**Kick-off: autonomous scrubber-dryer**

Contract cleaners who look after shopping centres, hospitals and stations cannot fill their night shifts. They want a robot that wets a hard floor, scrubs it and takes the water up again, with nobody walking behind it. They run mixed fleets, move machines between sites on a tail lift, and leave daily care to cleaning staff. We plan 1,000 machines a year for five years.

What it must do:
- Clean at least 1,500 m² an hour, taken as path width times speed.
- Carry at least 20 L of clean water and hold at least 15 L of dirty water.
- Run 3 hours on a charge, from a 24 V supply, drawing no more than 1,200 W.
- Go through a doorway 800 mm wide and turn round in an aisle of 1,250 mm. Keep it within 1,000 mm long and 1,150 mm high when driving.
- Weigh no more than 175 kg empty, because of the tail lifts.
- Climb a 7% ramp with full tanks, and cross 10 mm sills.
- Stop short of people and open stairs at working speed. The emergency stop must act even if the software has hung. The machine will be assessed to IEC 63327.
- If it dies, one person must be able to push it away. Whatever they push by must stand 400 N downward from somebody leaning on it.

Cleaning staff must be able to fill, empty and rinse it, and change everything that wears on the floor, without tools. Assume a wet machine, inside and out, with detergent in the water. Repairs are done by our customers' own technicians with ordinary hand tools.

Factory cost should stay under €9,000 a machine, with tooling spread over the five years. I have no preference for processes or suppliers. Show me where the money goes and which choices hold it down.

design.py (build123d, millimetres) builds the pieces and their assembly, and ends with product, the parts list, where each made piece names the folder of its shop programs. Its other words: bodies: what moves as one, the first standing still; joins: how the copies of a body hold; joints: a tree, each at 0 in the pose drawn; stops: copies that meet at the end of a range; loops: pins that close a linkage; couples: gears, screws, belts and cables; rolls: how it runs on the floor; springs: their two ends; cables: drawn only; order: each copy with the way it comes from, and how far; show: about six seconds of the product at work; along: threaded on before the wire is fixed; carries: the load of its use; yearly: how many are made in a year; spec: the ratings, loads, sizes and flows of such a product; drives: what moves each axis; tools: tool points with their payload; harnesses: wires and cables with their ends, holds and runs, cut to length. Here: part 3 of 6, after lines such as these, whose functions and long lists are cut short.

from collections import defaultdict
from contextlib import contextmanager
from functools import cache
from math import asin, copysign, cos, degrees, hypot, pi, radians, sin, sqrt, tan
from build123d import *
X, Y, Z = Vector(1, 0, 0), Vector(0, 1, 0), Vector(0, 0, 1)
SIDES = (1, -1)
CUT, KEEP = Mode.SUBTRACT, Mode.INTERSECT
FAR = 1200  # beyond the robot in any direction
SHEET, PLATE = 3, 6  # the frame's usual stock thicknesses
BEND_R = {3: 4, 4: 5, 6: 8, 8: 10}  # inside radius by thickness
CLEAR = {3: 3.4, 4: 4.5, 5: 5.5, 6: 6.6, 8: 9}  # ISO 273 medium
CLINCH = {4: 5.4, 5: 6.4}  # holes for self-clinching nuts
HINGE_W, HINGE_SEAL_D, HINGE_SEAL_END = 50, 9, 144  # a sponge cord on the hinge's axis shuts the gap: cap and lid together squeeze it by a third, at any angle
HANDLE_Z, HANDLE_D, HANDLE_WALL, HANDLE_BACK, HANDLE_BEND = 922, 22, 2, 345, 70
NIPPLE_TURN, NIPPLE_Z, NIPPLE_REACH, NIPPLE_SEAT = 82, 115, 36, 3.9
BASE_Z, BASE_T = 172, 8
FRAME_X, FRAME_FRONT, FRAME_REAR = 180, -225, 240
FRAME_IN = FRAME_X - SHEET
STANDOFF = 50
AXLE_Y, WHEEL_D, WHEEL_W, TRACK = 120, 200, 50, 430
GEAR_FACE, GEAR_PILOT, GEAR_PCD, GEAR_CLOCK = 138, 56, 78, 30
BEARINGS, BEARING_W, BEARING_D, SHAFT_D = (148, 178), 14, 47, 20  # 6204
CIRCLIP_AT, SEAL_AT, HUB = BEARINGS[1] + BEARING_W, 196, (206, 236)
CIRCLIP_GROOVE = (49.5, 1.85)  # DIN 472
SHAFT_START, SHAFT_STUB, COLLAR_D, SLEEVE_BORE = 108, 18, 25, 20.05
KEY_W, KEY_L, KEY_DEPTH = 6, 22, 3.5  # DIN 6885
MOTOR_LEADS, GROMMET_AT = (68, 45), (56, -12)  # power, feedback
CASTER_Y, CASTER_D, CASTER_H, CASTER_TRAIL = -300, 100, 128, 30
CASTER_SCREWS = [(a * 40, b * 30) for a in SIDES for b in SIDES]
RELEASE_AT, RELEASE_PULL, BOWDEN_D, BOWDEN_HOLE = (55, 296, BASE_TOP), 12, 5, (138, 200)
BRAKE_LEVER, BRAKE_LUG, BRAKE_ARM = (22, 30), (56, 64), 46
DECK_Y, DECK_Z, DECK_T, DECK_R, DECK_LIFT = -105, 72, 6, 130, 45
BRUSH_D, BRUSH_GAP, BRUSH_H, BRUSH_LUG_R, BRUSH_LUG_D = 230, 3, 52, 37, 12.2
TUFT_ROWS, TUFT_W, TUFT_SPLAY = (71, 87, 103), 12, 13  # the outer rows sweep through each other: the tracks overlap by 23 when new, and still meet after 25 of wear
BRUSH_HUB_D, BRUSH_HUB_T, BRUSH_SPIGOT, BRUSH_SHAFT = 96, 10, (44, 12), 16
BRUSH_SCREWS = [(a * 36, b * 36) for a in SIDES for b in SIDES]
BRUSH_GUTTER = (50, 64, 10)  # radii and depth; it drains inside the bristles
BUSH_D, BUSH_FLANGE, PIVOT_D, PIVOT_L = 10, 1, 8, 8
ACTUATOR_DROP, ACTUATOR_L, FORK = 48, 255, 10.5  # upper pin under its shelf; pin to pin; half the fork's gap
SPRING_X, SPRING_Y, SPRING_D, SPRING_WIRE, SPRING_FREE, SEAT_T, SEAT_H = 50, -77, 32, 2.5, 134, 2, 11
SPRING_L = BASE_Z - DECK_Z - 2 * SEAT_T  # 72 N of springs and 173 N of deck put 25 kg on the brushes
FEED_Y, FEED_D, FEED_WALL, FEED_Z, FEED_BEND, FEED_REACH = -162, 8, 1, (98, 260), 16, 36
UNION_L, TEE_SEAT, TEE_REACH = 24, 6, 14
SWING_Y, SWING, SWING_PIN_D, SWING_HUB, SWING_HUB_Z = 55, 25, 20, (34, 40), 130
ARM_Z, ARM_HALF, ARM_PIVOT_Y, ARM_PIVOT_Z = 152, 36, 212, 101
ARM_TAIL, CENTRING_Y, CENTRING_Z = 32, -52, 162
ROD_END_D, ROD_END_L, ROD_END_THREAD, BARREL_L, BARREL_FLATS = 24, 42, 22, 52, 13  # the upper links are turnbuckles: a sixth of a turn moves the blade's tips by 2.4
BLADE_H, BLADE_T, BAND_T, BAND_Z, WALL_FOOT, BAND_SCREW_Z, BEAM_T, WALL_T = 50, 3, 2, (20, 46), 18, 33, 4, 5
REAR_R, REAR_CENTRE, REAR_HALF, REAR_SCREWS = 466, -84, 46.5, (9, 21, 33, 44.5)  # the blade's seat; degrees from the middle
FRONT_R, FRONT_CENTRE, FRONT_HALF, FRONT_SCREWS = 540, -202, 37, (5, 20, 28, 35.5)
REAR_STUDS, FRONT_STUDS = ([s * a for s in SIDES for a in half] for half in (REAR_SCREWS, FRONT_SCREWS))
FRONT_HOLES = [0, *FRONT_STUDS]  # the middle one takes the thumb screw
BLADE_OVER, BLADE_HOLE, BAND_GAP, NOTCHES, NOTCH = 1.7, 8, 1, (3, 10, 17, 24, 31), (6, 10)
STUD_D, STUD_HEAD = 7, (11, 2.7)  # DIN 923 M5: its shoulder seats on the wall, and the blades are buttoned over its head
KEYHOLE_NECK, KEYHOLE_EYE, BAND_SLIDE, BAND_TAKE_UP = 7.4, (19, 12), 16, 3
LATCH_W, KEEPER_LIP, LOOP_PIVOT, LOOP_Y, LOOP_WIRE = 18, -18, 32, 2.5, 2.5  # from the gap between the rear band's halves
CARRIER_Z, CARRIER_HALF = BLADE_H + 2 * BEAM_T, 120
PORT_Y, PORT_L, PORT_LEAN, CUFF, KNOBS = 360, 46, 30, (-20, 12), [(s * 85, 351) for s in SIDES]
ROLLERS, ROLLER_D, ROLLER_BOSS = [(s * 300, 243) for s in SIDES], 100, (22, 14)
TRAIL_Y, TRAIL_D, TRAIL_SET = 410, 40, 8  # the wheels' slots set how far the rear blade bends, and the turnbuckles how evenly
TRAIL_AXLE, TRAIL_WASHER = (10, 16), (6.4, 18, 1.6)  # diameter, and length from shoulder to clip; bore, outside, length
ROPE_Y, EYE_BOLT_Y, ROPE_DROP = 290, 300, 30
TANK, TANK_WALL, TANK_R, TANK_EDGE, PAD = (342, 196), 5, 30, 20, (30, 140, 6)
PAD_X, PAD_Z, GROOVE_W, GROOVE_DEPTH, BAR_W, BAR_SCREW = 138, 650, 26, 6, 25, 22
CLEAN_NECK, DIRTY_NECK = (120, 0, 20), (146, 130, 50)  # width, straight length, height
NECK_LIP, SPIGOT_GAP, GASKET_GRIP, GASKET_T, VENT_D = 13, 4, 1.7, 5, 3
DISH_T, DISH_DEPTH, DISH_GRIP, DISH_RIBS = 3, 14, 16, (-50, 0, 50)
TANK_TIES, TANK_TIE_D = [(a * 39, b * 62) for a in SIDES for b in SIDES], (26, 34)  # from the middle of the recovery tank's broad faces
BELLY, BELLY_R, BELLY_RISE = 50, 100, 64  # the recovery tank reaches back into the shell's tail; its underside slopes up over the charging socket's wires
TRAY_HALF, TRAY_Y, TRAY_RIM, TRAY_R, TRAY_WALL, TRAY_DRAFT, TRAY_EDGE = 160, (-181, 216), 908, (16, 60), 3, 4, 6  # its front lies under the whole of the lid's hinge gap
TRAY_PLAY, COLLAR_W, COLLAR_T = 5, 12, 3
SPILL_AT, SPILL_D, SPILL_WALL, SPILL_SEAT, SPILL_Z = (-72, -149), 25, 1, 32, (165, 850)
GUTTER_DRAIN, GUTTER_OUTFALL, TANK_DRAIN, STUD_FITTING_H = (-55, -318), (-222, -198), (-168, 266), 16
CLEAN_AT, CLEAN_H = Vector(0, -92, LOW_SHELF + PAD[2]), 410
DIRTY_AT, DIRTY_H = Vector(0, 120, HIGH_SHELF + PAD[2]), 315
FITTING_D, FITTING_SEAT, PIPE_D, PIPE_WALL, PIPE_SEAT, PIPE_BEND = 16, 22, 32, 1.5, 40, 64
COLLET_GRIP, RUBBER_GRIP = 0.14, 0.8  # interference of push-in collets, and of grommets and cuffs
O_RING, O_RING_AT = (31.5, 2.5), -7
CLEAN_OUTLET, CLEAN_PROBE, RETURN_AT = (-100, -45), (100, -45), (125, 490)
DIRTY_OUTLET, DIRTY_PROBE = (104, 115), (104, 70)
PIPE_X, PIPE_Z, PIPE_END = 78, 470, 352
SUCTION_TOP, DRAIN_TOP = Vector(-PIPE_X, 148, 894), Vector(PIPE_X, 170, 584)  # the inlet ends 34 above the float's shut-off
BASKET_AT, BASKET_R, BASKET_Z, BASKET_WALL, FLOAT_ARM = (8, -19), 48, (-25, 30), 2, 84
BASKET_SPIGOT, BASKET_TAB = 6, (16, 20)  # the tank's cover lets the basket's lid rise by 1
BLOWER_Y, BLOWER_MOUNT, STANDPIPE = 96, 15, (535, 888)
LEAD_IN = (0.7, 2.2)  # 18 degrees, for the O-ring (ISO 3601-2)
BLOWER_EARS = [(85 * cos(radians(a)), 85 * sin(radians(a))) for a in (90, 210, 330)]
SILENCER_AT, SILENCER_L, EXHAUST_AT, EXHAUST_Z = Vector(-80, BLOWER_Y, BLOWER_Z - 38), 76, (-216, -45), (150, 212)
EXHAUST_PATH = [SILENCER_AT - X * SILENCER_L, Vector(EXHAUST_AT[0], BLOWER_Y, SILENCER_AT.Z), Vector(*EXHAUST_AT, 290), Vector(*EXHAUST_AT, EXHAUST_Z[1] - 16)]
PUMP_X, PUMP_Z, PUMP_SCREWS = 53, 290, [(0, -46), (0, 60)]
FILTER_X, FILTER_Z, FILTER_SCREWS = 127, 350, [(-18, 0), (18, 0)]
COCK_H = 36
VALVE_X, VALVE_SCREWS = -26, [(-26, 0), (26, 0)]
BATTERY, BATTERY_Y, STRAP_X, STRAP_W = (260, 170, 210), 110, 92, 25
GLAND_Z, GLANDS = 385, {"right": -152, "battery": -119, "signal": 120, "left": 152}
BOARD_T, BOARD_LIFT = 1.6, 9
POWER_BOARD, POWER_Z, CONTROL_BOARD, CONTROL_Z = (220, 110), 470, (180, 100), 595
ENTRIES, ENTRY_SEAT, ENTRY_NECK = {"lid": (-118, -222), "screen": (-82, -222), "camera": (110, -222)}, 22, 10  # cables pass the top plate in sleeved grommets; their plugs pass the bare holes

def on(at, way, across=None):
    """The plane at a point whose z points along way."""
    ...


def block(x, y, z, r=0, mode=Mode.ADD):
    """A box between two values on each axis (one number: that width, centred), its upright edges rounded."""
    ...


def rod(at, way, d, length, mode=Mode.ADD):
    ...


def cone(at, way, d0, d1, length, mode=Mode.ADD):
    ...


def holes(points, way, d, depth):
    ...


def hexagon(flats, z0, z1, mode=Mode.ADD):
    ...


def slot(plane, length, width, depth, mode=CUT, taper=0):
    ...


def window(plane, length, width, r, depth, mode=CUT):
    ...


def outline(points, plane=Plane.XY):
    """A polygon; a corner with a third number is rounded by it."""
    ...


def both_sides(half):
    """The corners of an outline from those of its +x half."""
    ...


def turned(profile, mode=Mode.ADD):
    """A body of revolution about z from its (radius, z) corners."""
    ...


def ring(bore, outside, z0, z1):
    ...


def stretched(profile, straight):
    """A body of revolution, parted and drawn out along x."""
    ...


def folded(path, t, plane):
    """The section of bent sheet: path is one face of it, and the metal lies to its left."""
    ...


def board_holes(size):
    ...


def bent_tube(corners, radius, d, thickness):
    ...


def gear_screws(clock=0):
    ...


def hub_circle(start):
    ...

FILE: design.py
@cache
def make_squeegee_carrier():
    t, ear = BEAM_T, 14
    neck, foot = CARRIER_HALF - BEND_R[t] - 2 * t, TRAIL_D / 2 - 10
    with BuildPart() as carrier:
        plan = [(44, EYE_BOLT_Y - 10, 8), (52, 332, 10), (neck, 332, 10), (neck, TRAIL_Y - ear)]
        extrude(outline(both_sides(plan), Plane.XY.offset(CARRIER_Z)), -t)
        extrude(folded([(CARRIER_HALF, foot), (CARRIER_HALF, CARRIER_Z), (-CARRIER_HALF, CARRIER_Z), (-CARRIER_HALF, foot)], t, Plane.XZ.offset(-TRAIL_Y)), ear, both=True)
        slot(on((-FAR / 2, TRAIL_Y, (TRAIL_D + TRAIL_SET) / 2), X, Z), TRAIL_SET + 6.3, 6.3, FAR)
        slot(on((0, PORT_Y + 9, CARRIER_Z), -Z, Y), 66, 48, t)
        rod((0, EYE_BOLT_Y, CARRIER_Z), -Z, CLEAR[6], t, CUT)
        holes([(x, y, CARRIER_Z) for x, y in KNOBS], -Z, CLEAR[8], t)
    return carrier.part


def on_arc(r, angle, z=0, centre=0):
    """A place on a squeegee arc, so many degrees to the left of the middle."""
    return Vector(r * sin(radians(angle)), centre + r * cos(radians(angle)), z)


def arc_strip(r, t, z, angles):
    """Strip rolled to an inside radius r."""
    start = Plane((0, 0, 0), x_dir=on_arc(1, angles[1]), z_dir=on_arc(1, angles[1]).cross(Z))
    revolve(outline([(r, z[0]), (r + t, z[0]), (r + t, z[1]), (r, z[1])], start), Axis.Z, angles[1] - angles[0])


def arc_holes(r, angles, d):
    add([Solid.make_cylinder(d / 2, 20, on(on_arc(r - 10, a, BAND_SCREW_Z), on_arc(1, a))) for a in angles], mode=CUT)


def keyhole(take_up=0):
    """A band's opening: its stud sits at the origin, and the eye lies along -x."""
    with BuildSketch() as opening:
        with Locations(((take_up - BAND_SLIDE) / 2, 0)):
            SlotCenterToCenter(BAND_SLIDE + take_up, KEYHOLE_NECK)
        with Locations((-BAND_SLIDE, 0)):
            SlotOverall(*KEYHOLE_EYE)
    return opening.sketch


def arc_keyholes(r, keyholes):
    for angle, take_up in keyholes:
        extrude(on(on_arc(r, angle, BAND_SCREW_Z), on_arc(1, angle), on_arc(1, angle + 90)) * keyhole(take_up), 10, both=True, mode=CUT)


REAR_KEYHOLES = [(angle, BAND_TAKE_UP * (angle != REAR_SCREWS[-1])) for angle in REAR_SCREWS]
FRONT_KEYHOLES = [(angle, BAND_TAKE_UP) for angle in FRONT_STUDS]


@cache
def make_squeegee_beam():
    rear, front = REAR_R + BLADE_T, FRONT_R - BLADE_T
    with BuildPart() as beam:
        with BuildSketch():
            with BuildLine():
                back = ThreePointArc([on_arc(rear, k * REAR_HALF, 0, REAR_CENTRE) for k in (1, 0, -1)])
                face = ThreePointArc([on_arc(front, k * (FRONT_HALF + 0.5), 0, FRONT_CENTRE) for k in (-1, 0, 1)])
                Line(back @ 1, face @ 0)
                Line(face @ 1, back @ 0)
            make_face()
            with Locations(ROLLERS):
                Circle(17)
            with Locations(KNOBS):  # pilot holes for DIN 929 M8
                Circle(10.5 / 2, mode=CUT)
            with Locations((0, PORT_Y)):
                Circle(PIPE_D / 2 - PIPE_WALL, mode=CUT)
        extrude(amount=BEAM_T)
    return beam.part


@cache
def make_rear_wall():
    with BuildPart() as strip:
        arc_strip(REAR_R - WALL_T, WALL_T, (WALL_FOOT, BLADE_H), (-REAR_HALF, REAR_HALF))
        arc_holes(REAR_R, REAR_STUDS, 5)
    return strip.part


@cache
def make_front_wall():
    with BuildPart() as strip:
        arc_strip(FRONT_R, WALL_T, (WALL_FOOT, BLADE_H), (-FRONT_HALF, FRONT_HALF))
        arc_holes(FRONT_R, FRONT_HOLES, 5)
    return strip.part


@cache
def make_rear_blade():
    half = REAR_HALF + BLADE_OVER
    with BuildPart() as blade:
        arc_strip(REAR_R, BLADE_T, (0, BLADE_H), (-half, half))
        arc_holes(REAR_R, REAR_STUDS, BLADE_HOLE)
    return blade.part


@cache
def make_front_blade():
    half = FRONT_HALF + BLADE_OVER
    with BuildPart() as blade:
        arc_strip(FRONT_R - BLADE_T, BLADE_T, (0, BLADE_H), (-half, half))
        arc_holes(FRONT_R, FRONT_HOLES, BLADE_HOLE)
        for angle in (s * a for s in SIDES for a in NOTCHES):  # water and air come in here
            slot(on(on_arc(FRONT_R - 10, angle), on_arc(1, angle), Z), 2 * NOTCH[1], NOTCH[0], 20)
    return blade.part


@cache
def make_rear_band():
    """One half: it hooks on the stud at the tip, and slides on the others as the latch draws it tight. Unlatched, it slides outward and lifts off."""
    with BuildPart() as band:
        arc_strip(REAR_R + BLADE_T, BAND_T, BAND_Z, (BAND_GAP, REAR_HALF))
        arc_keyholes(REAR_R, REAR_KEYHOLES)
    return band.part


@cache
def make_front_band():
    """Slides off its studs once the thumb screw in its middle is out."""
    with BuildPart() as band:
        arc_strip(FRONT_R - BLADE_T - BAND_T, BAND_T, BAND_Z, (-FRONT_HALF, FRONT_HALF))
        arc_keyholes(FRONT_R, FRONT_KEYHOLES)
        arc_holes(FRONT_R, [0], KEYHOLE_NECK)
    return band.part


@cache
def make_suction_port():
    with BuildPart() as port:
        ring(PIPE_D - 2 * PIPE_WALL, PIPE_D, -PIPE_D, PORT_L)
        split(bisect_by=on((0, 0, 0), Z.rotate(Axis.X, PORT_LEAN)))
    return port.part


@cache
def make_roller_boss():
    with BuildPart() as boss:
        ring(8, ROLLER_BOSS[0], 0, ROLLER_BOSS[1])
    return boss.part


# ======== Tanks and pipes ========


@cache
def tank_body(height, neck, dirty=False, inset=0):
    """A tank with a waist for its bars and a neck on top; the dirty one has a belly and posts. With an inset, the room in it."""
    half, (width, straight, rise) = GROOVE_W / 2 + 0.16 * inset, neck
    reach, rear_r = (BELLY, BELLY_R) if dirty else (0, TANK_R)
    levels = [(inset, 0), (height / 2 - half - 3 * GROOVE_DEPTH, 0), (height / 2 - half, GROOVE_DEPTH)]
    with BuildPart() as body:
        for z, sink in levels + [(height - z, sink) for z, sink in reversed(levels)]:
            x, y, front, rear = (size - inset - sink for size in (TANK[0] / 2, TANK[1] / 2, TANK_R, rear_r))
            with BuildSketch(Plane.XY.offset(z)):
                add(outline(both_sides([(x, -y, front), (x, y + reach, rear)])))
        loft(ruled=True)
        if dirty:
            heel = TANK[1] / 2 - inset * BELLY_RISE / (BELLY + hypot(BELLY, BELLY_RISE))
            under = [(-FAR, inset), (heel, inset, 2 * TANK_EDGE - inset), (heel + 2 * BELLY, inset + 2 * BELLY_RISE), (heel + 2 * BELLY, FAR), (-FAR, FAR)]
            extrude(outline(under, Plane.YZ), FAR, both=True, mode=KEEP)
        floor, *_, lid = body.edges().filter_by(Axis.X).group_by(Axis.Y)[0].sort_by(Axis.Z)
        fillet([floor, lid], TANK_EDGE - inset)  # each runs on all round
        r, roof = width / 2 - inset, height - inset
        stretched([(0, roof - 10), (width / 2 + 4.5, roof - 10), (width / 2 + 4.5, roof), (r, roof, 4 + inset), (r, roof + rise, 6 - inset), (0, roof + rise)], straight)
        for x, z in TANK_TIES * dirty:
            add(on((x, 0, height / 2 + z), Y).location * tank_tie(inset), mode=CUT)
    return body.part


@cache
def tank_tie(inset):
    """The tunnel through a hollow post, which holds the broad faces apart against the vacuum."""
    (waist, mouth), front = (d / 2 + inset for d in TANK_TIE_D), TANK[1] / 2 - inset
    half = lambda face: [(mouth, face, 6 - inset), (mouth + 7, face), (mouth + 7, face + 2), (0, face + 2)]
    with BuildPart() as tunnel:
        turned([(waist, 0), *half(front + BELLY), *((p[0], -p[1], *p[2:]) for p in reversed(half(front)))])
    return tunnel.part


def round_neck(neck, grow):
    """The length and width of a neck's outline, so much larger all round."""
    return neck[0] + neck[1] + 2 * grow, neck[0] + 2 * grow


def tank(at, height, neck, ports, dirty=False):
    add(tank_body(height, neck, dirty))
    add(tank_body(height, neck, dirty, TANK_WALL), mode=CUT)
    slot(Plane.XY.offset(height + neck[2]), *round_neck(neck, -NECK_LIP), -2 * TANK_WALL)
    for (x, y), d in ports:
        rod((x, y - at.Y, 0), Z, d, 2 * TANK_WALL, CUT)


CLEAN_PORTS = [(CLEAN_OUTLET, FITTING_SEAT), (CLEAN_PROBE, FITTING_SEAT), (SPILL_AT, SPILL_SEAT)]
DIRTY_PORTS = [(DIRTY_OUTLET, FITTING_SEAT), (DIRTY_PROBE, FITTING_SEAT), *(((x, y), PIPE_SEAT) for x, y in ((0, BLOWER_Y), (PIPE_X, DRAIN_TOP.Y), (-PIPE_X, SUCTION_TOP.Y)))]


@cache
def make_clean_tank():
    with BuildPart() as vessel:  # 24 L
        tank(CLEAN_AT, CLEAN_H, CLEAN_NECK, CLEAN_PORTS)
        rod((SPILL_AT[0], SPILL_AT[1] - CLEAN_AT.Y, CLEAN_H), -Z, SPILL_SEAT, 2 * TANK_WALL, CUT)
        rod((RETURN_AT[0], TANK[1] / 2, RETURN_AT[1] - CLEAN_AT.Z), -Y, FITTING_SEAT, 2 * TANK_WALL, CUT)
    return vessel.part


@cache
def make_recovery_tank():
    with BuildPart() as vessel:  # 18 L when the float shuts the intake
        tank(DIRTY_AT, DIRTY_H, DIRTY_NECK, DIRTY_PORTS, dirty=True)
    return vessel.part


def spigot_radius(neck):
    return neck[0] / 2 - NECK_LIP - SPIGOT_GAP


def dish(neck):
    """A cover with a grip in its middle; its foam ring, squeezed by 30%, seals and holds it in the tank's mouth."""
    r, t, depth, grip = spigot_radius(neck), DISH_T, DISH_DEPTH, DISH_GRIP
    inside, outside = t / 2, 3 * t / 2
    stretched([(0, t), (grip, t, outside), (grip + 1, t - depth, inside), (r - t - 0.5, t - depth, inside), (r - t, t, outside), (neck[0] / 2, t), (neck[0] / 2, 0), (r, 0, inside), (r - 0.5, -depth, outside),
               (grip + 1.1 - t, -depth, outside), (grip + 0.1 - t, 0, inside), (0, 0)], neck[1])


@cache
def make_tank_cover():
    with BuildPart() as cover:
        dish(DIRTY_NECK)
        near, far = DISH_GRIP - 1, spigot_radius(DIRTY_NECK) - 2
        with BuildSketch(Plane.XY.offset(DISH_T - DISH_DEPTH - 0.5)):  # ribs against the vacuum
            with Locations([(x, s * (near + far) / 2) for x in DISH_RIBS for s in SIDES]):
                Rectangle(1.8, far - near)
        extrude(amount=DISH_DEPTH - DISH_T, taper=1)
    return cover.part


@cache
def make_filler_cap():
    """The clean tank's cover lets air in as the pump draws."""
    with BuildPart() as cap:
        dish(CLEAN_NECK)
        Hole(VENT_D / 2)
    return cap.part


def neck_ring(neck, inner, outer, t):
    slot(Plane.XY, *round_neck(neck, outer), t, Mode.ADD)
    slot(Plane.XY, *round_neck(neck, inner), t)


GASKET = (-NECK_LIP - SPIGOT_GAP - 0.2, GASKET_GRIP - NECK_LIP, -GASKET_T)
COLLAR = (-RUBBER_GRIP, COLLAR_W, COLLAR_T)  # stretched over a neck, and bonded to the spill tray


@cache
def make_tank_gasket():
    with BuildPart() as gasket:
        neck_ring(DIRTY_NECK, *GASKET)
    return gasket.part


@cache
def make_filler_gasket():
    with BuildPart() as gasket:
        neck_ring(CLEAN_NECK, *GASKET)
    return gasket.part


@cache
def make_tank_collar():
    with BuildPart() as collar:
        neck_ring(DIRTY_NECK, *COLLAR)
    return collar.part


@cache
def make_filler_collar():
    with BuildPart() as collar:
        neck_ring(CLEAN_NECK, *COLLAR)
    return collar.part


TANK_TOPS = [(CLEAN_AT + Z * CLEAN_H, CLEAN_NECK), (DIRTY_AT + Z * DIRTY_H, DIRTY_NECK)]


@cache
def tray_body(inset=0, above=0):
    """It lies on both tanks, and steps down to the clean one."""
    (low, _), (high, _) = TANK_TOPS
    lean = tan(radians(TRAY_DRAFT))
    riser = DIRTY_AT.Y - TANK[1] / 2 - 2 - inset * (1 - lean)
    with BuildPart() as body:
        for z in (low.Z + inset, TRAY_RIM + above):
            sink = inset + (TRAY_RIM - z) * lean
            with BuildSketch(Plane.XY.offset(z)):
                add(outline(both_sides([(TRAY_HALF - sink, y + s * sink, r - sink) for s, y, r in zip(SIDES, TRAY_Y, TRAY_R)])))
        loft(ruled=True)
        under = [(FAR, high.Z + inset), (riser, high.Z + inset, 4 + inset), (riser - (high.Z - low.Z + 10) * lean, low.Z + inset - 10), (FAR, low.Z - 10)]
        extrude(outline(under, Plane.YZ), FAR, both=True, mode=CUT)
        floors = body.faces().filter_by(Plane.XY).sort_by(Axis.Z)
        fillet([*floors[0].edges(), *floors[1].edges().sort_by(Axis.Y)[1:]], TRAY_EDGE - inset)
    return body.part


@cache
def make_spill_tray():
    """Catches what misses the necks or gets past the lid's hinge, and lets it down the spill pipe, past the electrics."""
    with BuildPart() as tray:
        add(tray_body())
        add(tray_body(TRAY_WALL, 1), mode=CUT)
        for top, neck in TANK_TOPS:
            slot(Plane(top), *round_neck(neck, TRAY_PLAY), TRAY_WALL)
        rod((*SPILL_AT, TANK_TOPS[0][0].Z), Z, SPILL_SEAT, TRAY_WALL, CUT)
    return tray.part


def basket_radius(z):
    return BASKET_R - (BASKET_Z[1] - z) * tan(radians(2))


@cache
def make_debris_basket():
    """Lifts off the suction pipe's end. Its slots face down and away, and its blind side shields the float valve."""
    (floor, top), t, (x, y) = BASKET_Z, BASKET_WALL, BASKET_AT
    with BuildPart() as basket:
        cone((x, y, floor), Z, 2 * basket_radius(floor), 2 * BASKET_R, top - floor)
        cone((x, y, floor + t), Z, 2 * (basket_radius(floor + t) - t), 2 * (BASKET_R - t), top - floor - t, CUT)
        with BuildSketch(Plane((x, y, floor))):
            for row in range(-30, 31, 6):
                with Locations((-2, row)):
                    Rectangle(BASKET_R + 2, 3.2, align=(Align.MAX, Align.CENTER))
                with Locations((2, row)):
                    Rectangle(round(sqrt((BASKET_R - 8) ** 2 - row**2)) - 2, 3.2, align=(Align.MIN, Align.CENTER))
        extrude(amount=28, taper=0.7, mode=CUT)
        cone((0, 0, floor), Z, PIPE_SEAT + 2 * t, PIPE_SEAT + 2 * t - 1, t - floor)
        cone((0, 0, floor), Z, PIPE_SEAT, PIPE_SEAT - 0.5, -floor, CUT)  # for the grommet that grips the pipe
        rod((0, 0, 0), Z, PIPE_D - 2 * PIPE_WALL, t, CUT)
    return basket.part


@cache
def make_basket_lid():
    """Turns the inlet's jet back into the basket, so that all of it leaves by the slots; z = 0 is the basket's rim."""
    t, r, (reach, width) = BASKET_WALL, BASKET_R - BASKET_WALL - 0.3, BASKET_TAB
    with BuildPart() as lid:
        turned([(0, t), (BASKET_R, t), (BASKET_R, 0), (r, 0), (r - 0.5, -BASKET_SPIGOT), (r - t + 0.3, -BASKET_SPIGOT), (r - t, 0), (0, 0)])
        block((0, BASKET_R + reach), width, (0, t), 6)
    return lid.part


@cache
def make_tank_pad():
    with BuildPart() as pad:
        block(PAD[0], PAD[1], (0, PAD[2]), 5)
    return pad.part


def waist_bar(*corners):
    extrude(folded(both_sides([(FRAME_IN, -BAR_SCREW - 10), (FRAME_IN, 0), *corners]), SHEET, Plane.XY), BAR_W / 2, both=True)
    rod((-FRAME_X, -BAR_SCREW, 0), X, CLINCH[5], 2 * FRAME_X, CUT)


@cache
def make_tank_bar():
    with BuildPart() as bar:
        waist_bar()
    return bar.part


@cache
def make_tank_hoop():
    """The bar that goes round the recovery tank's belly."""
    with BuildPart() as hoop:
        waist_bar((FRAME_IN - BELLY, BELLY))
    return hoop.part


def pipe_path(top):
    return [(0, top.Y, top.Z), (0, top.Y, PIPE_Z), (0, PIPE_END, PIPE_Z)]


@cache
def make_suction_pipe():
    with BuildPart() as pipe:
        bent_tube(pipe_path(SUCTION_TOP), PIPE_BEND, PIPE_D, PIPE_WALL)
    return pipe.part


@cache
def make_drain_pipe():
    with BuildPart() as pipe:
        bent_tube(pipe_path(DRAIN_TOP), PIPE_BEND, PIPE_D, PIPE_WALL)
    return pipe.part


@cache
def make_standpipe():
    with BuildPart() as pipe:
        (foot, top), r, (step_in, run) = STANDPIPE, PIPE_D / 2, LEAD_IN
        turned([(r - PIPE_WALL, foot), (r, foot), (r, top - run), (r - step_in, top), (r - PIPE_WALL, top)])
    return pipe.part


@cache
def make_spill_pipe():
    with BuildPart() as pipe:
        ring(SPILL_D - 2 * SPILL_WALL, SPILL_D, *SPILL_Z)
    return pipe.part

@cache
def make_exhaust_pipe():
    with BuildPart() as pipe:
        ring(PIPE_D - 2 * PIPE_WALL, PIPE_D, *EXHAUST_Z)
    return pipe.part


# ======== Boards ========


def bare_board(size):
    block(*size, (0, BOARD_T))
    holes(board_holes(size), Z, 3.2, BOARD_T)


@cache
def make_power_board():
    with BuildPart() as board:
        bare_board(POWER_BOARD)
    return board.part


@cache
def make_control_board():
    with BuildPart() as board:
        bare_board(CONTROL_BOARD)
    return board.part


# ======== Standard parts ========

CAP_HEAD = {3: (5.5, 2.5), 4: (7, 3), 5: (8.5, 4), 6: (10, 5), 8: (13, 6)}  # head, key
BUTTON_HEAD = {4: (7.6, 2.5), 5: (9.5, 3), 6: (10.5, 4), 8: (14, 5)}


def shank(d, length):
    return [(0, -length), (d / 2 - 0.5, -length), (d / 2, 0.5 - length)]


@cache
def make_cap_screw(d, length):
    head, key = CAP_HEAD[d]
    with BuildPart() as screw:
        turned([*shank(d, length), (d / 2, 0), (head / 2, 0), (head / 2, d), (0, d)])
        hexagon(key, d / 2, d, CUT)
    return screw.part


@cache
def make_button_screw(d, length):
    head, key = BUTTON_HEAD[d]
    with BuildPart() as screw:
        turned([*shank(d, length), (d / 2, 0), (head / 2, 0), (head / 2, 0.15 * d), (0.65 * key, 0.55 * d), (0, 0.55 * d)])
        hexagon(key, 0.2 * d, d, CUT)
    return screw.part


@cache
def make_thumb_screw():
    with BuildPart() as screw:
        turned([*shank(5, 10), (2.5, 0), (5, 0), (5, 38), (10, 38), (10, 46, 1.5), (0, 46)])
    return screw.part


@cache
def make_tapping_screw(length):
    with BuildPart() as screw:
        turned([(0, -length), (0.35, -length), (1.75, 2.8 - length), (1.75, 0), (3.3, 0), (3.3, 1.7), (2.2, 2.9), (0, 2.9)])
        hexagon(2.4, 1.4, 3, CUT)
    return screw.part


SHOULDER = {8: (6, 11, 13, 5.5), 10: (8, 13, 16, 7)}  # ISO 7379: thread, its length, head, its height


@cache
def make_shoulder_screw(d, length):
    """z = 0 is the shoulder's seat."""
    thread, reach, head, height = SHOULDER[d]
    with BuildPart() as screw:
        turned([*shank(thread, reach), (thread / 2, 0), (d / 2 - 0.015, 0), (d / 2 - 0.015, length), (head / 2, length), (head / 2, length + height), (0, length + height)])
        hexagon(d / 2, length + 2, length + height, CUT)
    return screw.part


@cache
def make_ring(bore, outside, height):
    """Washers, spacers, bearing rings, standoffs and seals."""
    with BuildPart() as part:
        ring(bore, outside, 0, height)
    return part.part


@cache
def make_bush(bore, outside, length, flange, lip=BUSH_FLANGE):
    """Flanged bushes and grommets; the flange stands on z = 0."""
    with BuildPart() as bush:
        ring(bore, outside, -length, 0)
        ring(bore, flange, 0, lip)
    return bush.part


@cache
def make_grommet(bore, seat, grip, bead=1.5):
    """Its flange stands on z = 0, and its bead closes behind the wall."""
    r = seat / 2
    with BuildPart() as grommet:
        turned([(bore / 2, 2), (r + 3, 2), (r + 3, 0), (r, 0), (r, -grip), (r + bead, -grip), (r - 0.5, -grip - 3), (bore / 2, -grip - 3)])
    return grommet.part


@cache
def make_entry_grommet(bore):  # it is slit to go over its cable, and its seat shuts the slit
    with BuildPart() as grommet:
        add(make_grommet(bore, ENTRY_SEAT + RUBBER_GRIP / 2, SHEET))
        turned([(bore / 2, 2), (bore / 2 + 4, 2), (bore / 2 + 1.5, ENTRY_NECK), (bore / 2, ENTRY_NECK)])
    return grommet.part


@cache
def make_seal_cord(length):
    with BuildPart() as cord:
        rod((0, 0, 0), Z, HINGE_SEAL_D, length)
    return cord.part


@cache
def make_rope_guide():
    with BuildPart() as guide:
        add(make_grommet(9, 11.9, BASE_T + 0.3, 0.5))
        block((0, 12), 3.4, FAR, mode=CUT)
    return guide.part


@cache
def make_o_ring():
    with BuildPart() as seal:
        Torus(sum(O_RING) / 2, O_RING[1] / 2)
    return seal.part


@cache
def make_nut(d, flats, height):
    with BuildPart() as nut:
        hexagon(flats, 0, height)
        Hole(d / 2)
    return nut.part


@cache
def make_lock_nut():
    with BuildPart() as nut:
        hexagon(10, 0, 5.2)
        cone((0, 0, 5.2), Z, 9.4, 8, 1.8)
        Hole(6 / 2)
    return nut.part


@cache
def make_clinch_nut(d, body):
    return make_bush(d, CLINCH[d], 0.9, body, 2)


@cache
def make_circlip():
    with BuildPart() as clip:
        ring(41.5, CIRCLIP_GROOVE[0], 0, 1.75)
        block(8, (0, 30), 10, mode=CUT)
    return clip.part


@cache
def make_e_clip():
    with BuildPart() as clip:
        ring(6, 12, 0, 0.7)
        block((0, 7), 5.2, 10, mode=CUT)
    return clip.part


@cache
def make_trail_axle():
    """z = 0 is its shoulder's seat. The wheel slips off once its clip is pulled, and the height setting stays."""
    r, reach = TRAIL_AXLE[0] / 2, TRAIL_AXLE[1]
    with BuildPart() as stub:
        turned([*shank(6, 17), (3, 0), (r, 0), (r, reach), (r - 1, reach), (r - 1, reach + 1.05), (r, reach + 1.05), (r, reach + 3), (r - 0.5, reach + 3.5), (0, reach + 3.5)])
        hexagon(4, reach - 1, reach + 3.5, CUT)
    return stub.part


@cache
def make_trail_clip():
    """Its tab stands out for a finger, opposite the opening."""
    with BuildPart() as clip:
        ring(TRAIL_AXLE[0] - 2, 16, 0, 1)
        block((-14, -6), 8, (0, 1))
        block((-14, -13), 8, (0, 6))
        block((0, 9), 7.4, 10, mode=CUT)
    return clip.part


CLEVIS_GRIP = 2 * (FORK + PLATE) + 1


@cache
def make_clevis_pin():
    r, groove = PIVOT_D / 2 - 0.02, -CLEVIS_GRIP
    with BuildPart() as pin:
        turned([(0, 3), (7, 3), (7, 0), (r, 0), (r, groove), (3, groove), (3, groove - 0.75), (r, groove - 0.75), (r, groove - 3), (r - 1, groove - 4), (0, groove - 4)])
    return pin.part


@cache
def make_key():
    with BuildPart() as key:
        slot(on((0, 0, 0), X, Z), KEY_L, KEY_W, KEY_W, Mode.ADD)
    return key.part


@cache
def make_magnet():
    with BuildPart() as magnet:
        rod((0, 0, 0), Z, 12, 3)
    return magnet.part


@cache
def make_standoff():
    with BuildPart() as post:
        hexagon(10, 0, STANDOFF)
        rod((0, 0, 0), -Z, 5, 7)
        rod((0, 0, STANDOFF), -Z, 5, 12, CUT)
    return post.part


@cache
def make_gland(d, bore):
    with BuildPart() as gland:
        turned([(0, -9), (d / 2, -9), (d / 2, 6), (d / 2 + 1.5, 6), (d / 2 + 1.5, 22, 4), (0, 22)])
        hexagon(d + 4, 0, 4)
        Hole(bore / 2)
    return gland.part


TIE_MOUNT_H = 5


@cache
def make_tie_mount():
    with BuildPart() as mount:
        block(19, 19, (0, 2), 2)
        block(8, 10, (2, TIE_MOUNT_H))
        block(8, 5, (2, 3.8), mode=CUT)
    return mount.part


@cache
def make_deck_spring():
    with BuildPart() as spring:
        ring(SPRING_D - 2 * SPRING_WIRE, SPRING_D, 0, SPRING_L)
    return spring.part


POST_NECK = (BASE_Z - ARM_Z) / 2


@cache
def make_spring_post():
    with BuildPart() as post:
        turned([(0, -6), (2.5, -6), (2.5, POST_NECK - 1), (2, POST_NECK - 1), (2, POST_NECK + 1), (3.5, POST_NECK + 1), (3.5, POST_NECK + 3), (0, POST_NECK + 3)])
        hexagon(8, 0, POST_NECK - 1)
    return post.part


@cache
def make_centring_spring():
    """Its loops lie round the two posts, at y = 0 and y = span."""
    span = SWING_Y - ARM_TAIL - CENTRING_Y
    with BuildPart() as spring:
        rod((0, 7.4, 0), Y, 11, span - 14.8)
        rod((0, 9, 0), Y, 8.6, span - 18, CUT)
        with Locations((0, 2.4, 0), (0, span - 2.4, 0)):
            Torus(5, 0.6)
        rod((0, 7, 3), Y, 2, span - 14, CUT)
    return spring.part


@cache
def make_eye_bolt():
    with BuildPart() as bolt:
        turned([*shank(6, 12), (3, 0), (7, 0), (6, 4), (0, 4)])
        with Locations(on((0, 0, 12), X)):
            Torus(8, 2.5)
    return bolt.part


@cache
def make_star_knob():
    with BuildPart() as knob:
        turned([*shank(8, 16), (4, 0), (9, 0), (9, 14), (20, 18), (20, 28, 3), (0, 28)])
        with PolarLocations(24, 6):
            Cylinder(8, 60, mode=CUT)
    return knob.part


def band_shoulder():
    return [*shank(5, 7), (2.5, 0), (STUD_D / 2, 0), (STUD_D / 2, BLADE_T + BAND_T)]


@cache
def make_band_stud():
    """z = 0 is the shoulder's seat."""
    (head, height), under = STUD_HEAD, BLADE_T + BAND_T
    with BuildPart() as screw:
        turned([*band_shoulder(), (head / 2, under), (head / 2, under + height, 0.8), (0, under + height)])
        block(1.2, head + 1, (under + height / 2, under + height), mode=CUT)
    return screw.part


@cache
def make_band_screw():
    under = BLADE_T + BAND_T
    with BuildPart() as screw:
        turned([*band_shoulder(), (5.5, under), (5.5, under + 6), (10, under + 6), (10, under + 11, 1), (0, under + 11)])
    return screw.part


def on_rear_band():
    """Fits a latch's foot to the band; y points away from it."""
    r = REAR_R + BLADE_T + BAND_T
    rod((0, -r, -20), Z, 2 * r, 40, CUT)


@cache
def make_toggle_latch():
    with BuildPart() as latch:
        block((10, 44), (-3, 5), LATCH_W)
        extrude(outline([(14, 5), (58, 2), (60, 5), (20, 10, 4)]), LATCH_W / 2 - 1, both=True)
        on_rear_band()
        rod((LOOP_PIVOT, LOOP_Y, -LATCH_W), Z, LOOP_WIRE + 0.2, 2 * LATCH_W, CUT)
    return latch.part


@cache
def make_latch_loop():
    """Spring wire, which gives as the lever goes past centre."""
    tip, half = KEEPER_LIP - LOOP_WIRE / 2, LATCH_W / 2 + LOOP_WIRE
    corners = [(LOOP_PIVOT, 1), (LOOP_PIVOT, half), (tip, half), (tip, -half), (LOOP_PIVOT, -half), (LOOP_PIVOT, -1)]
    with BuildPart() as loop:
        with BuildLine() as path:
            FilletPolyline([(x, LOOP_Y, z) for x, z in corners], radius=LOOP_WIRE)
        with BuildSketch(Plane(path.line @ 0, z_dir=path.line % 0)):
            Circle(LOOP_WIRE / 2)
        sweep()
    return loop.part


@cache
def make_latch_keeper():
    with BuildPart() as keeper:
        block((KEEPER_LIP - 16, KEEPER_LIP + 4), (-3, 1), 14)
        block((KEEPER_LIP, KEEPER_LIP + 4), (1, 4.5), 14)
        on_rear_band()
    return keeper.part


@cache
def make_rod_end():  # ISO 12240-4, series E; its ball turns in a PTFE liner, and is drawn fast in the eye
    """Its eye lies about x, and its shank points along z."""
    with BuildPart() as eye:
        rod((-3, 0, 0), X, ROD_END_D, 6)
        rod((0.05 - PIVOT_L / 2, 0, 0), X, 11, PIVOT_L - 0.1)
        turned([(0, 10), (2.5, 10), (4, 14), (4, ROD_END_L - 0.6), (3.4, ROD_END_L), (0, ROD_END_L)])
        rod((-PIVOT_L, 0, 0), X, PIVOT_D + 0.02, 2 * PIVOT_L, CUT)
    return eye.part


# ======== Bought drives and wheels ========

# Each unit that the power board feeds has a sealed socket, so that it is changed without opening its loom.
SEALED = "Superseal 2"
BRUSH_SOCKET, ACTUATOR_SOCKET, BLOWER_SOCKET = (SEALED, (0, 44, 176), Y, X), (SEALED, (-20, 30, -30), -X, Y), ("Deutsch 2", (-50, 0, -100), -X, Y)
PUMP_SOCKET, VALVE_SOCKET = (SEALED, (0, -20, 50), Z, X), (SEALED, (0, 16, -55), Y, X)


def sealed_socket(kind, at, way, across):
    window(on(at, way, across), 19, 18, 3, -14, Mode.ADD)
    socket(kind, at, way, across)


@cache
def make_traction_gearmotor():
    face = GEAR_FACE
    with BuildPart() as unit:  # from the middle: encoder, brake, motor, planetary gearhead, flange
        turned([(0, 6), (25, 6, 3), (25, 18), (35, 18), (35, 36), (40, 36), (40, 78), (38, 78), (38, 82), (40, 82), (40, face - 12), (46, face - 12), (46, face),
                (GEAR_PILOT / 2, face), (GEAR_PILOT / 2, face + 2), (15.05, face + 2), (15.05, SHAFT_START - 4), (0, SHAFT_START - 4)])
        for z in MOTOR_LEADS:
            rod((36, 0, z), X, 13, 12)
        for z in (BRAKE_LEVER, BRAKE_LUG):  # the release lever, drawn at rest, and its cable's abutment
            block((-BRAKE_ARM - 6, -30), 10, z)
        rod((-BRAKE_ARM, 0, BRAKE_LEVER[1]), Z, BOWDEN_D + 0.2, 40, CUT)
        holes([(x, y, face) for x, y in gear_screws()], -Z, 6, 12)
    return unit.part


@cache
def make_traction_output():
    with BuildPart() as quill:
        ring(SHAFT_STUB + 0.04, 30, SHAFT_START - 3.9, GEAR_FACE + 2)
        block((0, SHAFT_STUB / 2 + 2.8), KEY_W + 0.02, FAR, mode=CUT)
    return quill.part


@cache
def make_release_barrel():
    with BuildPart() as barrel:
        turned([(0, -44), (9, -44), (9, -10), (11, -10), (11, 0), (14, 0), (14, 3), (7.05, 3), (7.05, -32), (0, -32)])
    return barrel.part


@cache
def make_release_knob():
    """It lies behind the rear door, and only its key frees it; while it is out, the key is trapped in it."""
    with BuildPart() as knob:
        turned([(0, -30), (7, -30), (7, 3), (8, 3), (8, 13), (14, 16), (14, 22, 2), (5, 22), (5, 21), (0, 21)])
        block(2, 7, (0, 22), mode=CUT)  # the lock's keyway
    return knob.part


@cache
def make_wheel_centre():
    inner, outer, rim_r = (TRACK - WHEEL_W) / 2, (TRACK + WHEEL_W) / 2, WHEEL_D / 2 - 14
    with BuildPart() as centre:
        turned([(SHAFT_D / 2 + 0.02, HUB[0]), (22, HUB[0]), (24, 218), (rim_r - 9, 218), (rim_r - 6, inner), (rim_r, inner), (rim_r, outer), (rim_r - 6, outer), (rim_r - 9, 226),
                (24, 226), (22, HUB[1]), (SHAFT_D / 2 + 0.02, HUB[1])])
        block((0, SHAFT_D / 2 + 2.8), KEY_W + 0.02, FAR, mode=CUT)
    return centre.part


@cache
def make_tyre():
    inner, outer, r = (TRACK - WHEEL_W) / 2, (TRACK + WHEEL_W) / 2, WHEEL_D / 2
    with BuildPart() as tyre:
        turned([(r - 14, inner), (r, inner, 9), (r, outer, 9), (r - 14, outer)])
    return tyre.part


@cache
def make_caster_plate():
    with BuildPart() as plate:
        block(104, 82, (-4, 0), 10)
        rod((0, 0, -4), -Z, 64, 7)
        rod((0, 0, -4), -Z, 16, 16)
        rod((0, 0, -19.2), -Z, 26, 3)
        holes(CASTER_SCREWS, -Z, CLEAR[8], 4)
    return plate.part


@cache
def make_caster_fork():
    axle = CASTER_D / 2 - CASTER_H
    with BuildPart() as fork:
        ring(16.1, 68, -19.1, -11.05)
        for x in (-23, 20):
            extrude(outline([(-24, -18), (24, -18), (CASTER_TRAIL + 15, axle - 13, 10), (CASTER_TRAIL - 11, axle - 13, 10)], Plane.YZ.offset(x)), 3)
        rod((-27, CASTER_TRAIL, axle), X, 12, 54)
    return fork.part


@cache
def make_wheel(d, width, hub, bore):
    """A plain wheel about z, its middle plane at z = 0."""
    r, w = d / 2, width / 2
    with BuildPart() as wheel:
        side = [(bore / 2, hub / 2), (bore / 2 + 4, hub / 2), (bore / 2 + 5, w - 3), (0.55 * r, w - 3), (0.6 * r, w), (r, w, 0.36 * min(width, r))]
        turned([*side, *((p[0], -p[1], *p[2:]) for p in reversed(side))])
    return wheel.part


@cache
def make_brush_gearmotor():
    with BuildPart() as unit:
        block(90, 90, (0, 8), 9)
        turned([(0, -4), (20, -4), (20, 0), (39, 0), (39, 60), (36, 60), (36, 64), (40, 64), (40, 166), (38, 166), (38, 188, 6), (0, 188)])
        sealed_socket(*BRUSH_SOCKET)
        holes(BRUSH_SCREWS, Z, CLEAR[6], 8)
        rod((0, 0, -4), Z, 20.1, 24, CUT)
    return unit.part


@cache
def make_brush_shaft():
    collar, tip = BRUSH_H + BRUSH_HUB_T - DECK_Z, BRUSH_H - BRUSH_SPIGOT[1] + 1 - DECK_Z
    with BuildPart() as shaft:
        turned([(0, tip), (BRUSH_SHAFT / 2 - 1, tip), (BRUSH_SHAFT / 2 - 0.02, tip + 1), (BRUSH_SHAFT / 2 - 0.02, collar), (10, collar), (10, -7), (18, -7), (18, -5), (10, -5), (10, 19.9), (0, 19.9)])
        block((0, BRUSH_SHAFT / 2 + 2), 4.96, (tip + 4, collar - 3))
        rod((0, 0, tip), Z, 6, 16, CUT)
    return shaft.part


@cache
def make_brush_block():
    with BuildPart() as disc:
        turned([(BRUSH_SPIGOT[0] / 2 + 0.25, -20), (BRUSH_D / 2, -20), (BRUSH_D / 2, 0, 5), (BRUSH_SPIGOT[0] / 2 + 0.25, 0)])
        add([make_catch_plate(), make_bristles()], mode=CUT)
        inner, outer, depth = BRUSH_GUTTER
        turned([(inner, 0), (outer - 2, 0), (outer, -depth), (inner, -depth)], CUT)  # its lip keeps the spinning water in
        with PolarLocations(outer - 3.5, 12):
            Cylinder(3, 60, mode=CUT)
        for x, y in hub_circle(0):
            cone((x, y, 0), Z, BRUSH_LUG_D, 11, 9)
    return disc.part


@cache
def make_catch_plate():
    with BuildPart() as plate:
        ring(52, BRUSH_HUB_D, -2, 0)
        holes(hub_circle(0), -Z, BRUSH_LUG_D, 2)
    return plate.part


@cache
def make_bristles():
    with BuildPart() as tufts:
        ring(2 * BRUSH_GUTTER[1] + 4, BRUSH_D - 6, -23, -14)
        for r in TUFT_ROWS:
            turned([(r, -22), (r + TUFT_W, -22), (r + TUFT_W + TUFT_SPLAY, -BRUSH_H), (r + TUFT_SPLAY - 2, -BRUSH_H)])
    return tufts.part


@cache
def make_actuator():
    """Its origin is the upper pin."""
    with BuildPart() as unit:
        slot(on((-10, 0, -8), X, Z), 36, 20, 20, Mode.ADD)
        block(40, (-20, 58), (-46, -15), 16)
        rod((0, 0, -46), -Z, 32, 134)
        rod((0, 38, -46), -Z, 38, 72)
        socket(*ACTUATOR_SOCKET)
        rod((0, 0, -48), -Z, 20.1, FAR, CUT)
        rod((-20, 0, 0), X, PIVOT_D + 0.05, 40, CUT)
    return unit.part


@cache
def make_actuator_rod():
    """Its origin is the eye."""
    with BuildPart() as ram:
        turned([(0, -9), (8, -9), (10, -7), (10, 150), (0, 150)])
        rod((-20, 0, 0), X, PIVOT_D + 0.05, 40, CUT)
    return ram.part


# ======== Bought water and air parts ========


@cache
def make_blower():
    with BuildPart() as unit:
        turned([(0, 0), (73, 0, 6), (73, -62, 6), (46, -66), (46, -128), (40, -128), (40, -146, 6), (0, -146)])
        for x, y in BLOWER_EARS:
            slot(on((0.85 * x, 0.85 * y, -3), Z, (x, y, 0)), 46, 20, 3, Mode.ADD)
        holes(BLOWER_EARS, -Z, CLEAR[5], 3)
        sealed_socket(*BLOWER_SOCKET)
        rod((-60, 0, -38), -X, 36, 36)
        rod((0, 0, 0), -Z, PIPE_SEAT, 50, CUT)
        rod((0, 0, -38), -X, 30, FAR, CUT)
    return unit.part


@cache
def make_silencer():
    with BuildPart() as can:
        turned([(18 - RUBBER_GRIP / 2, 0), (21, 0), (21, 14), (29, 18), (29, SILENCER_L, 4), (PIPE_D / 2, SILENCER_L), (PIPE_D / 2, SILENCER_L + 16), (14, SILENCER_L + 16), (14, 16), (18 - RUBBER_GRIP / 2, 16)])
    return can.part


@cache
def make_exhaust_hose():
    """Leads the blower's damp air out under the base plate."""
    with BuildPart() as hose:
        bent_tube(EXHAUST_PATH, 40, PIPE_D + 6, 3 + RUBBER_GRIP / 2)
    return hose.part


@cache
def make_rubber_mount():
    with BuildPart() as bobbin:
        rod((0, 0, 0), Z, 20, BLOWER_MOUNT)
        holes([(0, 0, 0), (0, 0, BLOWER_MOUNT - 6.5)], Z, 5, 6.5)
    return bobbin.part


def pipe_socket():
    """Takes a pipe's end up to z = 0; its groove squeezes the O-ring by 20%."""
    rod((0, 0, 0), -Z, PIPE_D + 0.3, 14, CUT)
    rod((0, 0, O_RING_AT - 1.6), Z, PIPE_D + 1.6 * O_RING[1], 3.2, CUT)


@cache
def make_float_valve():
    """Sits on the standpipe's end; its ball rises in the cage and shuts the intake. The cage is blind toward the inlet."""
    arm = FLOAT_ARM
    with BuildPart() as valve:
        slot(Plane((arm / 2, 0, -14)), arm + 46, 46, 36, Mode.ADD)
        rod((arm, 0, -14), -Z, 44, 62)
        slot(Plane((arm / 2, 0, 2)), arm + 32, 30, 17)
        pipe_socket()
        holes([(0, 0, 3), (arm, 0, 3)], -Z, 28, 20)
        rod((arm, 0, -16), -Z, 39, 57, CUT)
        block((arm, arm + 30), 18, (-68, -18), mode=CUT)
        block((arm - 4, arm + 12), 60, (-68, -18), mode=CUT)
        with Locations((arm, 0, -55.5)):
            Sphere(18)
    return valve.part


STEM_END = -TANK_WALL - 6
FITTING_STEM = [(FITTING_D / 2 - 1, STEM_END), (FITTING_D / 2 + 0.7, STEM_END + 3), (FITTING_D / 2, STEM_END + 3), (FITTING_D / 2, 2), (12, 2), (12, 4)]  # its barb closes behind the grommet


@cache
def make_tank_elbow():
    """A push-in fitting: z = 0 is the tank's outer face, and the hose leaves along y."""
    with BuildPart() as fitting:
        turned([(0, STEM_END), *FITTING_STEM, (7, 4), (7, 30, 3), (0, 30)])
        rod((0, 0, 22), Y, 12, 18)
        rod((0, 0, 25), -Z, 6, FAR, CUT)
        rod((0, 0, 22), Y, 5, 18, CUT)
    return fitting.part


@cache
def make_intake_strainer():
    """Its stem plugs into a tank elbow's mouth at z = 0, and it is pulled up through the tank's neck for rinsing."""
    with BuildPart() as cage:
        turned([(2.25, -10), (2.7, -10), (3.025, -9), (3.025, 0), (15, 0), (15, 50, 4), (0, 50), (0, 48), (13, 48, 2), (13, 2), (2.25, 2)])
        with Locations((0, 0, 24)), PolarLocations(14, 20):
            Box(4, 1, 40, mode=CUT)
    return cage.part


@cache
def make_check_valve():
    with BuildPart() as fitting:
        turned([(3, STEM_END), *FITTING_STEM, (8, 4), (8, 24), (3, 24)])
    return fitting.part


@cache
def make_stud_fitting():
    with BuildPart() as fitting:
        rod((0, 0, -5), Z, 10, 5)
        hexagon(14, 0, 8)
        rod((0, 0, 0), Z, 13, STUD_FITTING_H)
        Hole(6 / 2)
    return fitting.part


@cache
def make_level_probe():
    with BuildPart() as probe:
        turned([(0, -280), (5, -280), (5, STEM_END), *FITTING_STEM, (9, 4), (9, 14), (0, 14)])
    return probe.part


PUMP_PORT = (13, 52, 30)


@cache
def make_pump():
    with BuildPart() as pump:
        block(24, (PUMP_SCREWS[0][1] - 7, PUMP_SCREWS[1][1] + 7), (0, 3), 6)
        block(48, (8, 42), (3, 50), 5)
        rod((0, 8, 26), -Y, 40, 46)
        for side in SIDES:
            rod((side * PUMP_PORT[0], *PUMP_PORT[1:]), -Y, 13, 12)
        sealed_socket(*PUMP_SOCKET)
        holes(PUMP_SCREWS, Z, CLEAR[4], 3)
    return pump.part


BOWL_D, BOWL_THREAD, BOWL_TOP = 70, 8, -34
FILTER_OUT, FILTER_PORTS = 44, {"in": (0, 0, 24), "out": (0, 0, 64)}


@cache
def make_filter_head():
    with BuildPart() as head:
        block(52, (-30, 8), (0, 3), 5)
        block(40, (-30, -10), (0, 20))
        rod((0, BOWL_TOP, FILTER_OUT), Y, BOWL_D + 4, 24)
        rod((0, BOWL_TOP, FILTER_OUT), Y, BOWL_D, BOWL_THREAD, CUT)
        for port in FILTER_PORTS.values():
            rod(port, -Y, 13, 12)
        rod(FILTER_PORTS["in"], -Y, FEED_D - COLLET_GRIP, 11, CUT)
        holes(FILTER_SCREWS, Z, CLEAR[4], 3)
    return head.part


@cache
def make_filter_bowl():
    with BuildPart() as bowl:  # with its cartridge
        turned([(0, -BOWL_THREAD), (20, -BOWL_THREAD), (20, 84), (29, 84), (32, -BOWL_THREAD), (BOWL_D / 2, -BOWL_THREAD), (BOWL_D / 2, 0), (32, 90, 8), (0, 90)])
    return bowl.part


@cache
def make_cock_body(ways):
    """Its stem plugs into a filter's inlet; the third way leaves along -x."""
    middle = Z * COCK_H / 2
    with BuildPart() as body:
        turned([(0, -10), (4, -10), (4, 0), (6.5, 0), (6.5, COCK_H), (0, COCK_H)])
        rod(middle - Y * 9, Y, 19, 21)
        if ways == 3:
            rod(middle, -X, 13, COCK_H / 2)
            rod(middle, -X, 5, COCK_H / 2, CUT)
        Hole(5 / 2)
        rod(middle - Y * 6, Y, 11.05, 18, CUT)
    return body.part


@cache
def make_cock_handle():
    middle = Z * COCK_H / 2
    with BuildPart() as handle:
        rod(middle - Y * 5.95, Y, 11, 24)
        slot(on(middle + Y * 12.05, Y, Z), 32, 7, 12, Mode.ADD)
        Hole(5 / 2)
    return handle.part


VALVE_PORT = 22  # below the shelf


@cache
def make_solenoid_valve():
    with BuildPart() as valve:
        block(66, 22, (0, -3), 6)
        block(30, 30, (-3, -32), 4)
        block(28, 32, (-32, -66), 6)
        rod((0, 0, -VALVE_PORT), X, 13, 20)
        rod((0, 0, -VALVE_PORT), Y, 13, 24)
        socket(*VALVE_SOCKET)
        holes(VALVE_SCREWS, -Z, CLEAR[4], 3)
    return valve.part


@cache
def make_feed_tee():
    with BuildPart() as tee:
        block(14, 14, 14)
        for way in (X, -X, Z):
            rod((0, 0, 0), way, 12, TEE_REACH)
        for way in (X, -X, Z):
            rod(way * TEE_SEAT, way, FEED_D + 0.1, TEE_REACH, CUT)
        rod((-TEE_REACH, 0, 0), X, 4, 2 * TEE_REACH, CUT)
        rod((0, 0, -3), Z, 6, TEE_REACH, CUT)
    return tee.part


ELBOW_R, ELBOW_GRIP = 24, 14


def hose_elbow(length):
    """Rubber that slips over a pipe's end at the origin, and turns up."""
    bent_tube([(0, -ELBOW_GRIP, 0), (0, ELBOW_R, 0), (0, ELBOW_R, length)], ELBOW_R, PIPE_D + 6, 3 + RUBBER_GRIP / 2)


@cache
def make_hose_clamp(cuff):
    with BuildPart() as clamp:
        ring(cuff - 0.4, cuff + 1.2, -4.5, 4.5)
        block(14, (cuff / 2 + 0.2, cuff / 2 + 9), 11)
        rod((0, cuff / 2 + 5, 0), X, 7, 15)
    return clamp.part


@cache
def make_suction_elbow():
    with BuildPart() as elbow:
        hose_elbow(50)
    return elbow.part


@cache
def make_drain_hose():
    top = HANDLE_Z - PIPE_Z - 12
    with BuildPart() as hose:
        hose_elbow(top - 12)
        with Locations([(0, ELBOW_R, z) for z in range(45, top - 35, 16)]):
            add(make_ring(PIPE_D + 2, PIPE_D + 9, 6))
        rod((0, ELBOW_R, top - 20), Z, 46, 22)  # its cap, above the tank's brim
        y, z = HANDLE_BACK - PIPE_END - 1, HANDLE_Z - PIPE_Z
        rod((-6, y, z), X, HANDLE_D + 12, 12)  # the open clip by which it snaps onto the handle
        block(12, (y, ELBOW_R), (top, z + 6))
        rod((-30, y, z), X, HANDLE_D + 1.5, 60, CUT)
        block(60, (y - 30, y), (z - 9, z + 9), mode=CUT)
    return hose.part


@cache
def make_air_nipple():
    with BuildPart() as nipple:
        rod((0, 0, -SHEET), Z, 5, SHEET)
        rod((0, 0, -SHEET), -Z, NIPPLE_SEAT + 0.1, 6)  # sealed into the tube with its adhesive
        hexagon(9, 0, NIPPLE_REACH + 5)
        rod((0, 0, NIPPLE_REACH), Y, 8, 14)
        rod((0, 0, NIPPLE_REACH + 1), -Z, 2.5, FAR, CUT)
        rod((0, 0, NIPPLE_REACH), Y, 2, 14, CUT)
    return nipple.part


# ======== Bought electrics ========

BATTERY_OUT, BATTERY_IN = ("SB50", (GLANDS["battery"], -BATTERY[1] / 2, 185), -Y, Z), ("XT90", (-117, 62, BATTERY[2]), Z, Y)
BATTERY_BUS = ("JST XH 3", (117, -62, BATTERY[2]), Z, Y)


MOUTHS = {  # width, height, depth
    SEALED: (14.4, 13.4, 12), "SB50": (36, 16.5, 15), "XT60": (16, 8.6, 8), "XT90": (21.5, 10.5, 10), "Deutsch 2": (11.5, 16.5, 13), "USB-A": (12.6, 5.2, 12), "USB-C": (8.6, 2.8, 6.5), "RJ45": (12, 9, 13), "M12 4": (12, 12, 9),
    "JST XH 3": (10.1, 6, 5), "JST XH 4": (12.6, 6, 5), "Micro-Fit 2x2": (7.2, 7.2, 6), "Micro-Fit 2x4": (13.2, 7.2, 6), "Mini-Fit 2x3": (14.1, 9.9, 9),
}


def socket(kind, at, way, across=None):
    """The mouth of a socket, sunk against way."""
    *size, depth = MOUTHS[kind]
    window(on(at, way, across), *size, 5.9 if kind.startswith("M12") else 0.5, -depth)
    window(on(at, way, across).offset(-1), 0.7 * size[0], 0.3 * size[1], 0.2, -depth, Mode.ADD)  # its contacts


@cache
def make_battery():
    """A workshop slides it out rearward in its straps, once the service plate, the squeegee's actuator and the three low brackets are off."""
    with BuildPart() as pack:
        block(*BATTERY[:2], (0, BATTERY[2]))
        fillet(pack.edges().filter_by(Axis.Z, reverse=True), 5)
        for port in (BATTERY_OUT, BATTERY_IN, BATTERY_BUS):
            socket(*port)
    return pack.part


def footed(size, screws, d, ear=7):
    """A box on a foot plate that reaches out to its screws."""
    block(2 * (max(abs(x) for x, _ in screws) + ear), max(size[1], 2 * (max(abs(y) for _, y in screws) + ear)), (0, 3), 4)
    block(*size[:2], (3, size[2]), 4)
    holes(screws, Z, CLEAR[d], 3)


FUSE_STUDS, CONTACTOR_STUDS = {"in": (-18, 14), "return": (0, 14), "logic": (18, 14), "main": (18, -14)}, {"in": (-14, 0), "out": (14, 0)}
FUSE_H, CONTACTOR_H = 24, 58
